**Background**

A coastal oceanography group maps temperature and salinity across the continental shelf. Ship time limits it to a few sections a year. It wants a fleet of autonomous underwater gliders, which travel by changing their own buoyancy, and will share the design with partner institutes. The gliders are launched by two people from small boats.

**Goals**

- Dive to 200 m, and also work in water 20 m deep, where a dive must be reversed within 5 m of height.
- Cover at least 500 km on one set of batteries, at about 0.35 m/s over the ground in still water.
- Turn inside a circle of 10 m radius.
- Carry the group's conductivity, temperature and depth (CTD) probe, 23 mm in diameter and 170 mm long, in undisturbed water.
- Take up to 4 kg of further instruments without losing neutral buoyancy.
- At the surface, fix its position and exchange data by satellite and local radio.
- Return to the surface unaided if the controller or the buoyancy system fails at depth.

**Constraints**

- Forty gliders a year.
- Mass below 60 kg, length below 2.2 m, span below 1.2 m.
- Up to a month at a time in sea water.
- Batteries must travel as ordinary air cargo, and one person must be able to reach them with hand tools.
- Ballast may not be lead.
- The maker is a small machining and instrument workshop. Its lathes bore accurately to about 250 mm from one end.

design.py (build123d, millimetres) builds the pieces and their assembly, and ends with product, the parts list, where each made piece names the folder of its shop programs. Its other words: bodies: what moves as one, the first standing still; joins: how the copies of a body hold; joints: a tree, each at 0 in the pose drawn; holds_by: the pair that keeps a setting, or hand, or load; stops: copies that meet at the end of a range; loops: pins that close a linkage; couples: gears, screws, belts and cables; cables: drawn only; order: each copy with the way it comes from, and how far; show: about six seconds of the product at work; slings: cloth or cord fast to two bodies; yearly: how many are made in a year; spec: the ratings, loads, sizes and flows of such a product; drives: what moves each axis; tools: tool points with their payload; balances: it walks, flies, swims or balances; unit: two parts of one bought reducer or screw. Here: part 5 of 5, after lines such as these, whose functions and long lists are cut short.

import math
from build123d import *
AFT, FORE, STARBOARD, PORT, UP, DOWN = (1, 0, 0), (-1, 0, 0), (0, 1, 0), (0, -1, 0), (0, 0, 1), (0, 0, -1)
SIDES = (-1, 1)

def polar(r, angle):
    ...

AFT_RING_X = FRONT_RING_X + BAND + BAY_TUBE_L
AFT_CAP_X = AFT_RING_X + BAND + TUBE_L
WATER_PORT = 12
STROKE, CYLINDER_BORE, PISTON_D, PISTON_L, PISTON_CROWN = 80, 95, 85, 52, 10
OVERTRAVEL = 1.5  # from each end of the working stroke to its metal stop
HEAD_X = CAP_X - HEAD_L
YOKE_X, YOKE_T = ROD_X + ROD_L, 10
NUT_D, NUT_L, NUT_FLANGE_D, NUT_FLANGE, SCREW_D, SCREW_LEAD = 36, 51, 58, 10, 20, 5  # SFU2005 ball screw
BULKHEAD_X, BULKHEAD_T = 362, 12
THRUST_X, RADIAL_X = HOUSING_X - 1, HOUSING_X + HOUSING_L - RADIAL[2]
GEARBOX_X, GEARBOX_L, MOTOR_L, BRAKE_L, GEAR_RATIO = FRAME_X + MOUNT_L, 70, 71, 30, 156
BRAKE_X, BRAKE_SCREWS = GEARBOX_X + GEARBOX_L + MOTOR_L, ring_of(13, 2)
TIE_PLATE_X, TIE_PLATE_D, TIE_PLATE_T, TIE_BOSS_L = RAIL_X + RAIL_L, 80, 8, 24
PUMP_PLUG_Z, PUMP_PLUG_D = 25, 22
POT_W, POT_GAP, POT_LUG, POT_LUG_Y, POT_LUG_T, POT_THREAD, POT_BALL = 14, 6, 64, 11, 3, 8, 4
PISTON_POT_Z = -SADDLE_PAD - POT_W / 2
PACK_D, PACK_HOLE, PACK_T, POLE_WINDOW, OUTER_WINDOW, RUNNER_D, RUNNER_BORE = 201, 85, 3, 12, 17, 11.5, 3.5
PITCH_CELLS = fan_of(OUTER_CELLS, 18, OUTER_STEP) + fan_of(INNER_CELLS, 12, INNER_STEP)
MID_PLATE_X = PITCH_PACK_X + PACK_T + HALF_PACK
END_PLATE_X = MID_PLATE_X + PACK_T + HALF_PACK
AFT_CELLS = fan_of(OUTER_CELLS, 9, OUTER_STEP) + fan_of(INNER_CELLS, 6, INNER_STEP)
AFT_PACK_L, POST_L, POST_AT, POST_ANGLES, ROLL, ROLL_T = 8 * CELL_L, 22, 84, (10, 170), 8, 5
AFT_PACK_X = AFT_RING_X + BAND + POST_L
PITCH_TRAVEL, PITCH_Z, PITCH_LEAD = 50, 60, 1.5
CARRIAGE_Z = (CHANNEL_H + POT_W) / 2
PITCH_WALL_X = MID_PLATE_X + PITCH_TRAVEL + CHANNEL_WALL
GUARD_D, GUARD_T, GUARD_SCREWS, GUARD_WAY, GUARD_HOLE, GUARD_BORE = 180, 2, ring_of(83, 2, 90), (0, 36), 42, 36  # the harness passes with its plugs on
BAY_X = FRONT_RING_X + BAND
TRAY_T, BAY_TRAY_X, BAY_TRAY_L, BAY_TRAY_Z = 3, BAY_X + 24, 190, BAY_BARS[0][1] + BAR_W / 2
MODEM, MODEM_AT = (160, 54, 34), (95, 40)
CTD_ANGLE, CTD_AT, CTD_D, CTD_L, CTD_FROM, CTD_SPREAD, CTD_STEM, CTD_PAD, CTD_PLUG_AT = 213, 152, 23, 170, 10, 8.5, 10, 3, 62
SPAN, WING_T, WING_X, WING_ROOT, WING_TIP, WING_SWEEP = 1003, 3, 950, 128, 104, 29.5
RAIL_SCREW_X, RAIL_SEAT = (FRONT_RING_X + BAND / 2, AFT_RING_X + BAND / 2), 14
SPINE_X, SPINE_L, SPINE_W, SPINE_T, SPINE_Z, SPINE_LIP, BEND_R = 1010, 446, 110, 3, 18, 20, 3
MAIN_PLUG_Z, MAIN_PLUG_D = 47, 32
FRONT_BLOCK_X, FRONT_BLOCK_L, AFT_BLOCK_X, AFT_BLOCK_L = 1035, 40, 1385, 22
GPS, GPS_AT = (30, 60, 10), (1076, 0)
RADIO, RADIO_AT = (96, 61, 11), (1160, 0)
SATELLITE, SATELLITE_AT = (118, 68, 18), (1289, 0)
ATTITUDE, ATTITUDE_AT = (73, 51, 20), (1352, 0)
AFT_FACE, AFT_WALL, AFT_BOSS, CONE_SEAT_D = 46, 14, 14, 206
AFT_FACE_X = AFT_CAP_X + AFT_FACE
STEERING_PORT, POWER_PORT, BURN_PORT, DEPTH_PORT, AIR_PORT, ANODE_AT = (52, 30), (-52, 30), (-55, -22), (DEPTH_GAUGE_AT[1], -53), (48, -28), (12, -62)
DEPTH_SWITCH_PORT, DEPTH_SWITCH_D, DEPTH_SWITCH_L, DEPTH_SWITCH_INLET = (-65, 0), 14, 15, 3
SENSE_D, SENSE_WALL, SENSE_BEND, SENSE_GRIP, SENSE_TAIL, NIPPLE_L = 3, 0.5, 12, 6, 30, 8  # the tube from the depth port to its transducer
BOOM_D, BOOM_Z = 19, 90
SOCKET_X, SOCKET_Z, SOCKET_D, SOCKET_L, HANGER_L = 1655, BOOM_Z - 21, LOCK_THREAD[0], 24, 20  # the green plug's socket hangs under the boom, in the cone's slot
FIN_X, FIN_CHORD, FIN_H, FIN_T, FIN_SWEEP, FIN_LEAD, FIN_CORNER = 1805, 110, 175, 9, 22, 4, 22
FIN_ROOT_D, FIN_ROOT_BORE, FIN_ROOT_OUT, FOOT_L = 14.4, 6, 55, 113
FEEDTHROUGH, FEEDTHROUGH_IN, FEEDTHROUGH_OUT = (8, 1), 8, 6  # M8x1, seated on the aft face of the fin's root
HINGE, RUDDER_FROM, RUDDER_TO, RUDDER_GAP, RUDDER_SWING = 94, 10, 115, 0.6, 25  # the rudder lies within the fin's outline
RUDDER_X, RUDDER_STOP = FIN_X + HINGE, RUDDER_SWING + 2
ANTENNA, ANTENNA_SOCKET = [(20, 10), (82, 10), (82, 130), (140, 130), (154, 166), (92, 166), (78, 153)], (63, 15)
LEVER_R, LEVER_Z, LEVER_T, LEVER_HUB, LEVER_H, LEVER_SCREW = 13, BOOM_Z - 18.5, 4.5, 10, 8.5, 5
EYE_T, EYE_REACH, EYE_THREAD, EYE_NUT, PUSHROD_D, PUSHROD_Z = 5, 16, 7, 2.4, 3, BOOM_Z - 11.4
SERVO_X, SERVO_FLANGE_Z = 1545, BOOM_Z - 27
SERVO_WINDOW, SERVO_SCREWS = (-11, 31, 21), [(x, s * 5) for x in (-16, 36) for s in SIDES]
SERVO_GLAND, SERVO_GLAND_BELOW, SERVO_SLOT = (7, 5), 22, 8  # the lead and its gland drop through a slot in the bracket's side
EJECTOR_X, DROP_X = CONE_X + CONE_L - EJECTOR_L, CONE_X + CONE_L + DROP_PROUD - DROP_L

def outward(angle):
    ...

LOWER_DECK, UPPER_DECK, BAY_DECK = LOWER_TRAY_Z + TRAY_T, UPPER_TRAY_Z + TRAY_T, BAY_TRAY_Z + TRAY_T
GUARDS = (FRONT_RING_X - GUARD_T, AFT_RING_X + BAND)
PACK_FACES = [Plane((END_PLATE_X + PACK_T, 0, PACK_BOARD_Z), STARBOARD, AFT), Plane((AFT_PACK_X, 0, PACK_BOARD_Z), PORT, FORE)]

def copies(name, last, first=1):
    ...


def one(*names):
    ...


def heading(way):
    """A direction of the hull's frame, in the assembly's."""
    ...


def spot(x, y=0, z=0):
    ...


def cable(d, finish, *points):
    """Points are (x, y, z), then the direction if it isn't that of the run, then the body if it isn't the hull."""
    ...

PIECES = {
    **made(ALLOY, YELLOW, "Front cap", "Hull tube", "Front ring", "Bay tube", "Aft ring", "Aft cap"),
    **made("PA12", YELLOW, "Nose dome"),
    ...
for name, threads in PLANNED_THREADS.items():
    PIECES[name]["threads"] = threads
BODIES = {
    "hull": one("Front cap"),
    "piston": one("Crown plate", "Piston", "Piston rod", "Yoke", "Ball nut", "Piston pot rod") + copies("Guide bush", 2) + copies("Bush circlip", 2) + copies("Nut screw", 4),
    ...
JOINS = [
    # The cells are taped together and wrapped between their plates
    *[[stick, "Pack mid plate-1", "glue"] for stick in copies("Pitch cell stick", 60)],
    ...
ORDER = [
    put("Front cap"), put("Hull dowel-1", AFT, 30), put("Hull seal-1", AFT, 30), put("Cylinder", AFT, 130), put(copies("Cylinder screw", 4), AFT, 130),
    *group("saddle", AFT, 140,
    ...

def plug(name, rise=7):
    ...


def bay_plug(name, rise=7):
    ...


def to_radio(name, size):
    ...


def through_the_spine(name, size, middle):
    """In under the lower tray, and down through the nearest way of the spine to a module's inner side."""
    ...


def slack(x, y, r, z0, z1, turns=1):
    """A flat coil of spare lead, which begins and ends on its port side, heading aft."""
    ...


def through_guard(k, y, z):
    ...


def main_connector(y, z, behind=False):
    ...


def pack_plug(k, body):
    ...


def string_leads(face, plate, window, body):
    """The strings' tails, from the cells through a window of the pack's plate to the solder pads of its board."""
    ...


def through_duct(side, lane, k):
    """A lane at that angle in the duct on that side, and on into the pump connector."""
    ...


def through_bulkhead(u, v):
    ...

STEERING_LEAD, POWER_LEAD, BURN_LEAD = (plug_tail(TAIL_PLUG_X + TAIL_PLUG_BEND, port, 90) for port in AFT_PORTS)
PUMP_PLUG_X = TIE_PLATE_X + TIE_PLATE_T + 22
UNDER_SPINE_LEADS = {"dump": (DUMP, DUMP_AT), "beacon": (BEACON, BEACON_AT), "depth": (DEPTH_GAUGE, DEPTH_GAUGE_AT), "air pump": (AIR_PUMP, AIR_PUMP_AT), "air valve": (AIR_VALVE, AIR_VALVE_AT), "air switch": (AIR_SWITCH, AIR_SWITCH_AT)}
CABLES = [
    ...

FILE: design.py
    cable(2.5, "grey plastic", (222, POT_W / 2, PISTON_POT_Z, STARBOARD), (245, 28, -69, AFT), (BULKHEAD_X, 20, -54), (378, 22, -51), (388, 37, -28), (386, 43, -3), (385, 36, 13), *through_duct(1, 270, 7)),
    cable(4, "red plastic", (566, 0, 17.5, UP), (582, 0, 31, AFT), (TIE_PLATE_X - 2, 0, PUMP_PLUG_Z, AFT)),
    cable(2, "blue plastic", (BRAKE_X + BRAKE_L, -4, 11, AFT), (TIE_PLATE_X - 2, 0, PUMP_PLUG_Z - 7.5, AFT)),
    cable(2.5, "red plastic", (612, 0, 47.8, DOWN), (TIE_PLATE_X - 2, 0, PUMP_PLUG_Z + 7.5, AFT)),
    cable(2.5, "grey plastic", (396, 0, PITCH_Z + CARRIAGE_Z, FORE), (383, 11, 80.5), (381, 21, 69), (384, 20, 42), *through_duct(1, 150, 1)),
    cable(2, "black plastic", (182, -66, 18, AFT), (213, -50, 37), (250, -26, 40), *through_bulkhead(4, -1), *through_duct(-1, 210, 5)),
    cable(2, "black plastic", (PUMP_PLUG_X, 5.5, PUMP_PLUG_Z, AFT), *through_guard(0, 8, 25), (730, 20, 21, AFT), (800, 20, 20, AFT), (820, 40, 20, STARBOARD), (800, 60, 20, FORE), (735, 60, 20, FORE),
          (717, 48, 12, (0, -3, -2)), (BAY_TRAY_X + MODEM_AT[0] - MODEM[0] / 2, 34, 5, AFT)),
    cable(8, "black plastic", (PUMP_PLUG_X, 0, PUMP_PLUG_Z, AFT), (BAY_X + 10, 0, PUMP_PLUG_Z + 2), *slack(820, 0, 30, 32, 48), (AFT_RING_X, 0, MAIN_PLUG_Z - 1), main_connector(0, 0)),
    # Bonding wires join the front ring to the aft one, within the bay, and that to the spine, and so to the anode, through the main connector
    cable(1.5, "green plastic", (GUARDS[0] - 1, -4, 83, PORT), (680, -14, 72), (673, -10, 56, DOWN), *through_guard(0, -6, 49), (760, -6, 66, AFT), (880, 0, 66, AFT), *through_guard(1, 6, 50),
          (968, 10, 60, UP), (962, 14, 76), (GUARDS[1] + GUARD_T + 1, 4, 83, PORT)),
    cable(1.5, "green plastic", (GUARDS[1] + GUARD_T + 1, -4, 83, PORT), (964, -22, 76), (965, -62, 50, DOWN), (966, -44, 26, STARBOARD), (969, -24, 46, UP), (976, -12, 54), main_connector(-4, 4)),
    cable(1.5, "green plastic", main_connector(-9, -8, True), (1032, -16, 35), (1039, -14, 27), (FRONT_BLOCK_X + 8, -12, SPINE_Z + SPINE_T + 3, DOWN)),
    string_leads(PACK_FACES[0], PACK_T, PITCH_CELLS[6], "pitch pack"), string_leads(PACK_FACES[1], ROLL_T, AFT_CELLS[6], "aft pack"),
    cable(4, "red plastic", pack_plug(0, "pitch pack"), (END_PLATE_X + PACK_T + 10, 14, -34, STARBOARD, "pitch pack"), (668, 78, -5, UP), (666, 48, 38), *through_guard(0, 9, 42),
          *slack(755, 18, 26, 40, 50), (820, 4, 57), (900, 9, 46), *through_guard(1, 9, 43), main_connector(5, -2)),
    cable(4, "red plastic", pack_plug(1, "aft pack"), (967, 26, -22, None, "aft pack"), (967, 53, 7, UP, "aft pack"),
          (965, 62, 48, UP), (965, 40, 70, PORT), (966, 18, 48, DOWN), (969, 40, 26, STARBOARD), (971, 62, 48, UP), (971, 40, 70, PORT), (975, 13, 60), main_connector(4, 4)),
    cable(3, "grey plastic", (*bay_plug("link"), UP), (887, -51, 14), *slack(902, -26, 26, 22, 34), (930, -26, 40), *through_guard(1, -9, 42), main_connector(-5, -2)),
    cable(4, "red plastic", main_connector(4, 9, True), (1034, 10, 70), (1054, 19, 87, AFT), (*plug("pitch pack", 9), DOWN)),
    cable(4, "red plastic", main_connector(11, -6, True), (1036, 24, 60), (1054, 33, 85, AFT), (*plug("aft pack", 9), DOWN)),
    cable(3, "grey plastic", main_connector(-11, 4, True), (1036, -22, 66), (1056, -31, 81, AFT), (*plug("bay"), DOWN)),
    cable(5, "black plastic", main_connector(-5, 0, True), (1035, -5, 63, UP), (1051, -4, 88, AFT), (*plug("harness", 9), DOWN)),
    cable(3.5, "red plastic", main_connector(7, 0, True), (1040, 7, 66), (1066, 8, 86, AFT), (*plug("pump", 9), DOWN)),
    cable(3, "grey plastic", (RAIL_SCREW_X[0], *polar(CTD_PLUG_AT, CTD_ANGLE), outward(CTD_ANGLE + 180)), (701, -39, -22), (720, -38, -2), (748, -40, 9, AFT), (*bay_plug("ctd"), DOWN)),
    cable(3, "grey plastic", (901, 28, 5, AFT), (918, 18, 14), (921, 0, 18), (912, -20, 16), (893, -31, 11, FORE), (*bay_plug("modem"), DOWN)),
    to_radio("gps", GPS), to_radio("radio", RADIO), to_radio("satellite", SATELLITE),
    *[through_the_spine(name, *module) for name, module in UNDER_SPINE_LEADS.items()],
    cable(2, "grey plastic", (*plug("attitude"), UP), (1296, 12, 78, AFT), (ATTITUDE_AT[0] - ATTITUDE[0] / 2, 12, 68, AFT)),
    cable(3, "grey plastic", (*plug("steering"), UP), (1300, 32, 80, AFT), (1400, 56, 60), (1438, 53, 34), (AFT_FACE_X - AFT_WALL, *STEERING_PORT, AFT)),
    cable(4, "red plastic", (*plug("green plug", 9), UP), (1302, -34, 85, AFT), (1400, -55, 62), (1436, -53, 35), (AFT_FACE_X - AFT_WALL, *POWER_PORT, AFT)),
    cable(2, "blue plastic", (*plug("burn wire"), UP), (1298, -14, 79), (1330, -30, 74), (1396, -61, 52), (1426, -65, 8), (1444, -57, -18), (AFT_FACE_X - AFT_WALL, *BURN_PORT, AFT)),
    cable(2, "blue plastic", (*plug("depth switch"), UP), (1270, -34, 84), (1302, -46, 82), (1396, -69, 56), (1428, -73, 22), (1448, -67, 3), (AFT_FACE_X - AFT_WALL, *DEPTH_SWITCH_PORT, AFT)),
    cable(2, "black plastic", (1091, 22, 34, AFT), (1112, 37.5, 34, AFT), (1352, 37.5, 34, AFT), (1377, 24, 34, AFT)),
    cable(2, "black plastic", (1208, 24, 38, AFT), (1230, 38, 38, AFT), (1350, 38, 38, AFT), (1377, 18, 38, AFT)),
    cable(2, "black plastic", (1348, -18, 35, AFT), (1377, -18, 35, AFT)),
    cable(2, "black plastic", (1190, -18, 11, AFT), (1208, -7, 11), (1223, -3, 14), (1231, -3, 21), (1242, -2, 24.5, AFT), (1418, -2, 24, AFT), (1428, -9, 30), (1418, -18, 35, FORE), (1403, -18, 35, FORE)),
    cable(2.5, "black plastic", (1403, 20, 35, AFT), (1422, 22, 41), (1424, 24, 55), (1411, 18, 65), (1411, 4, 69), (AFT_CAP_X + 3, 0, 81, (0.866, 0, 0.5)), (AFT_CAP_X + 15, 0, 88, (0.866, 0, 0.5)), (AFT_CAP_X + 26, 0, BOOM_Z, AFT),
          (FIN_X + FIN_ROOT_OUT - FEEDTHROUGH_IN, 0, BOOM_Z, AFT)),
    cable(1.2, "black plastic", (FIN_X + FIN_ROOT_OUT + FEEDTHROUGH_OUT, 0, BOOM_Z, AFT), (FIN_X + ANTENNA_SOCKET[0] + 2, -1, BOOM_Z + 4, UP), (FIN_X + ANTENNA_SOCKET[0], -2.2, BOOM_Z + ANTENNA_SOCKET[1] - 3, UP)),
    cable(4, "black rubber", STEERING_LEAD, (1516, 50, 59, AFT), (1538, 39, 49), (SERVO_X, SERVO_WINDOW[2] / 2 + SERVO_GLAND[1], SERVO_FLANGE_Z - SERVO_GLAND_BELOW, PORT)),
    cable(5, "black rubber", POWER_LEAD, (1519, -46, 61, AFT), (1590, -30, 62), (1630, -7, 68), (SOCKET_X, 0, SOCKET_Z, AFT)),
    # Two turns of slack let the cone be drawn back from the burn lead's plug
    cable(3, "black rubber", BURN_LEAD, (1507, -62, 12), (1528, -68, 28), *slack(1560, -42, 26, 32, 44, 2), (1605, -42, 41), (1640, -14, 20), (1655, -3, 4), (EJECTOR_X - 12, 0, 0, AFT)),
    cable(5, "clear plastic", (1173, 25, 6, AFT), (1218, 25, 6, AFT)),
    cable(5, "clear plastic", (1252, 25, 7, AFT), (1298, 25, 7, AFT)),
    cable(5, "clear plastic", (1322, 25, 7, AFT), (1395, 30, 2), (1428, 44, -21), (AFT_FACE_X - AFT_WALL - NIPPLE_L, *AIR_PORT, AFT)),
]

product = {
    "name": "Slocum battery glider",
    "yearly": 40,
    "balances": True,
    "pieces": PIECES,
    "bodies": BODIES,
    "joins": JOINS,
    "joints": [
        {"name": "buoyancy", "type": "slide", "on": "hull", "moves": "piston", "at": spot(YOKE_X), "axis": heading(AFT), "range": [-OVERTRAVEL, STROKE + OVERTRAVEL]},
        {"name": "pump screw", "type": "hinge", "on": "hull", "moves": "pump screw", "at": spot(RADIAL_X), "axis": heading(AFT)},
        {"name": "pump rotor", "type": "hinge", "on": "hull", "moves": "pump rotor", "at": spot(BRAKE_X), "axis": heading(AFT)},
        {"name": "pitch", "type": "slide", "on": "hull", "moves": "pitch pack", "at": spot(MID_PLATE_X, 0, PITCH_Z), "axis": heading(AFT), "range": [0, PITCH_TRAVEL]},
        {"name": "pitch screw", "type": "hinge", "on": "hull", "moves": "pitch screw", "at": spot(PITCH_WALL_X, 0, PITCH_Z), "axis": heading(AFT)},
        {"name": "roll trim", "type": "hinge", "on": "hull", "moves": "aft pack", "at": spot(AFT_PACK_X), "axis": heading(AFT), "range": [-ROLL, ROLL], "holds_by": ["Roll washer-1", "Roll plate-1"]},
        {"name": "rudder", "type": "hinge", "on": "hull", "moves": "rudder", "at": spot(RUDDER_X, 0, BOOM_Z), "axis": UP, "range": [-RUDDER_STOP, RUDDER_STOP]},
        {"name": "crank", "type": "hinge", "on": "hull", "moves": "crank", "at": spot(SERVO_X, 0, LEVER_Z), "axis": UP},
        {"name": "pushrod", "type": "hinge", "on": "crank", "moves": "pushrod", "at": spot(SERVO_X, LEVER_R, PUSHROD_Z), "axis": UP},
    ],
    "loops": [{"between": ["pushrod", "rudder"], "at": spot(RUDDER_X, LEVER_R, PUSHROD_Z), "axis": UP}],

    "stops": [
        {"joint": "buoyancy", "at": -OVERTRAVEL, "between": ["Crown plate-1", "Pump head-1"]},
        {"joint": "buoyancy", "at": STROKE + OVERTRAVEL, "between": ["Ball nut-1", "Stop bearing-1"]},
        {"joint": "pitch", "at": 0, "between": ["Carriage-1", "Pitch channel-1"]},
        {"joint": "pitch", "at": PITCH_TRAVEL, "between": ["Carriage-1", "Pitch channel-1"]},
        *[{"joint": "roll trim", "at": s * ROLL, "between": ["Roll plate-1", "Roll screw-1"]} for s in SIDES],
        *[{"joint": "rudder", "at": s * RUDDER_STOP, "between": [nut, "Conduit-1"]} for s, nut in zip(SIDES, copies("Eye nut", 2))],
    ],
    "couples": [
        {"follows": "pump screw", "drive": "buoyancy", "ratio": -360 / SCREW_LEAD, "between": ["Ball screw-1", "Ball nut-1"], "unit": True},
        {"follows": "pump rotor", "drive": "pump screw", "ratio": GEAR_RATIO, "between": ["Pump rotor-1", "Gearbox shaft-1"], "unit": True},
        {"follows": "pitch screw", "drive": "pitch", "ratio": -360 / PITCH_LEAD, "between": ["Lead screw-1", "Lead nut-1"], "unit": True},
    ],
    "slings": [["Rolling diaphragm-1", "hull", "piston"]],
    "drives": [
        {"joint": "buoyancy", "by": one("Pump gearmotor", "Pump rotor"), "rated": 12700, "peak": 15800, "speed": 3.8, "brake": True},
        {"joint": "pitch", "by": one("Pitch gearmotor", "Pitch motor shaft"), "rated": 200, "peak": 350, "speed": 3},
        {"joint": "rudder", "by": one("Steering servo", "Servo shaft"), "rated": 0.5, "peak": 0.6, "speed": 10},
    ],
    "tools": [{"on": "Payload tray-1", "at": spot(BAY_TRAY_X + BAY_TRAY_L / 2, 0, BAY_DECK), "payload_kg": 4}],
    "cables": CABLES,
    "order": ORDER,
    "show": [
        {"move": {"buoyancy": STROKE, "pitch": 15}, "seconds": 1.6},
        {"move": {"rudder": RUDDER_SWING}, "seconds": 0.8},
        {"move": {"buoyancy": 0, "pitch": PITCH_TRAVEL, "rudder": -RUDDER_SWING}, "seconds": 2},
        {"move": {"pitch": 0, "rudder": 0}, "seconds": 1.6},
    ],
    "spec": {
        "grams": 52000, "size": [SPAN, None, None], "volts": 15, "watts": 90,
        "loads": [{"on": "Piston rod-1", "newtons": 12700, "way": heading(AFT)}],  # the sea at 200 m, spread over the piston and gathered in its rod
        "flows": [{"of": "water", "bar": 20, "in": spot(2), "out": spot(HEAD_X + 4), "bore": WATER_PORT}],
    },
}
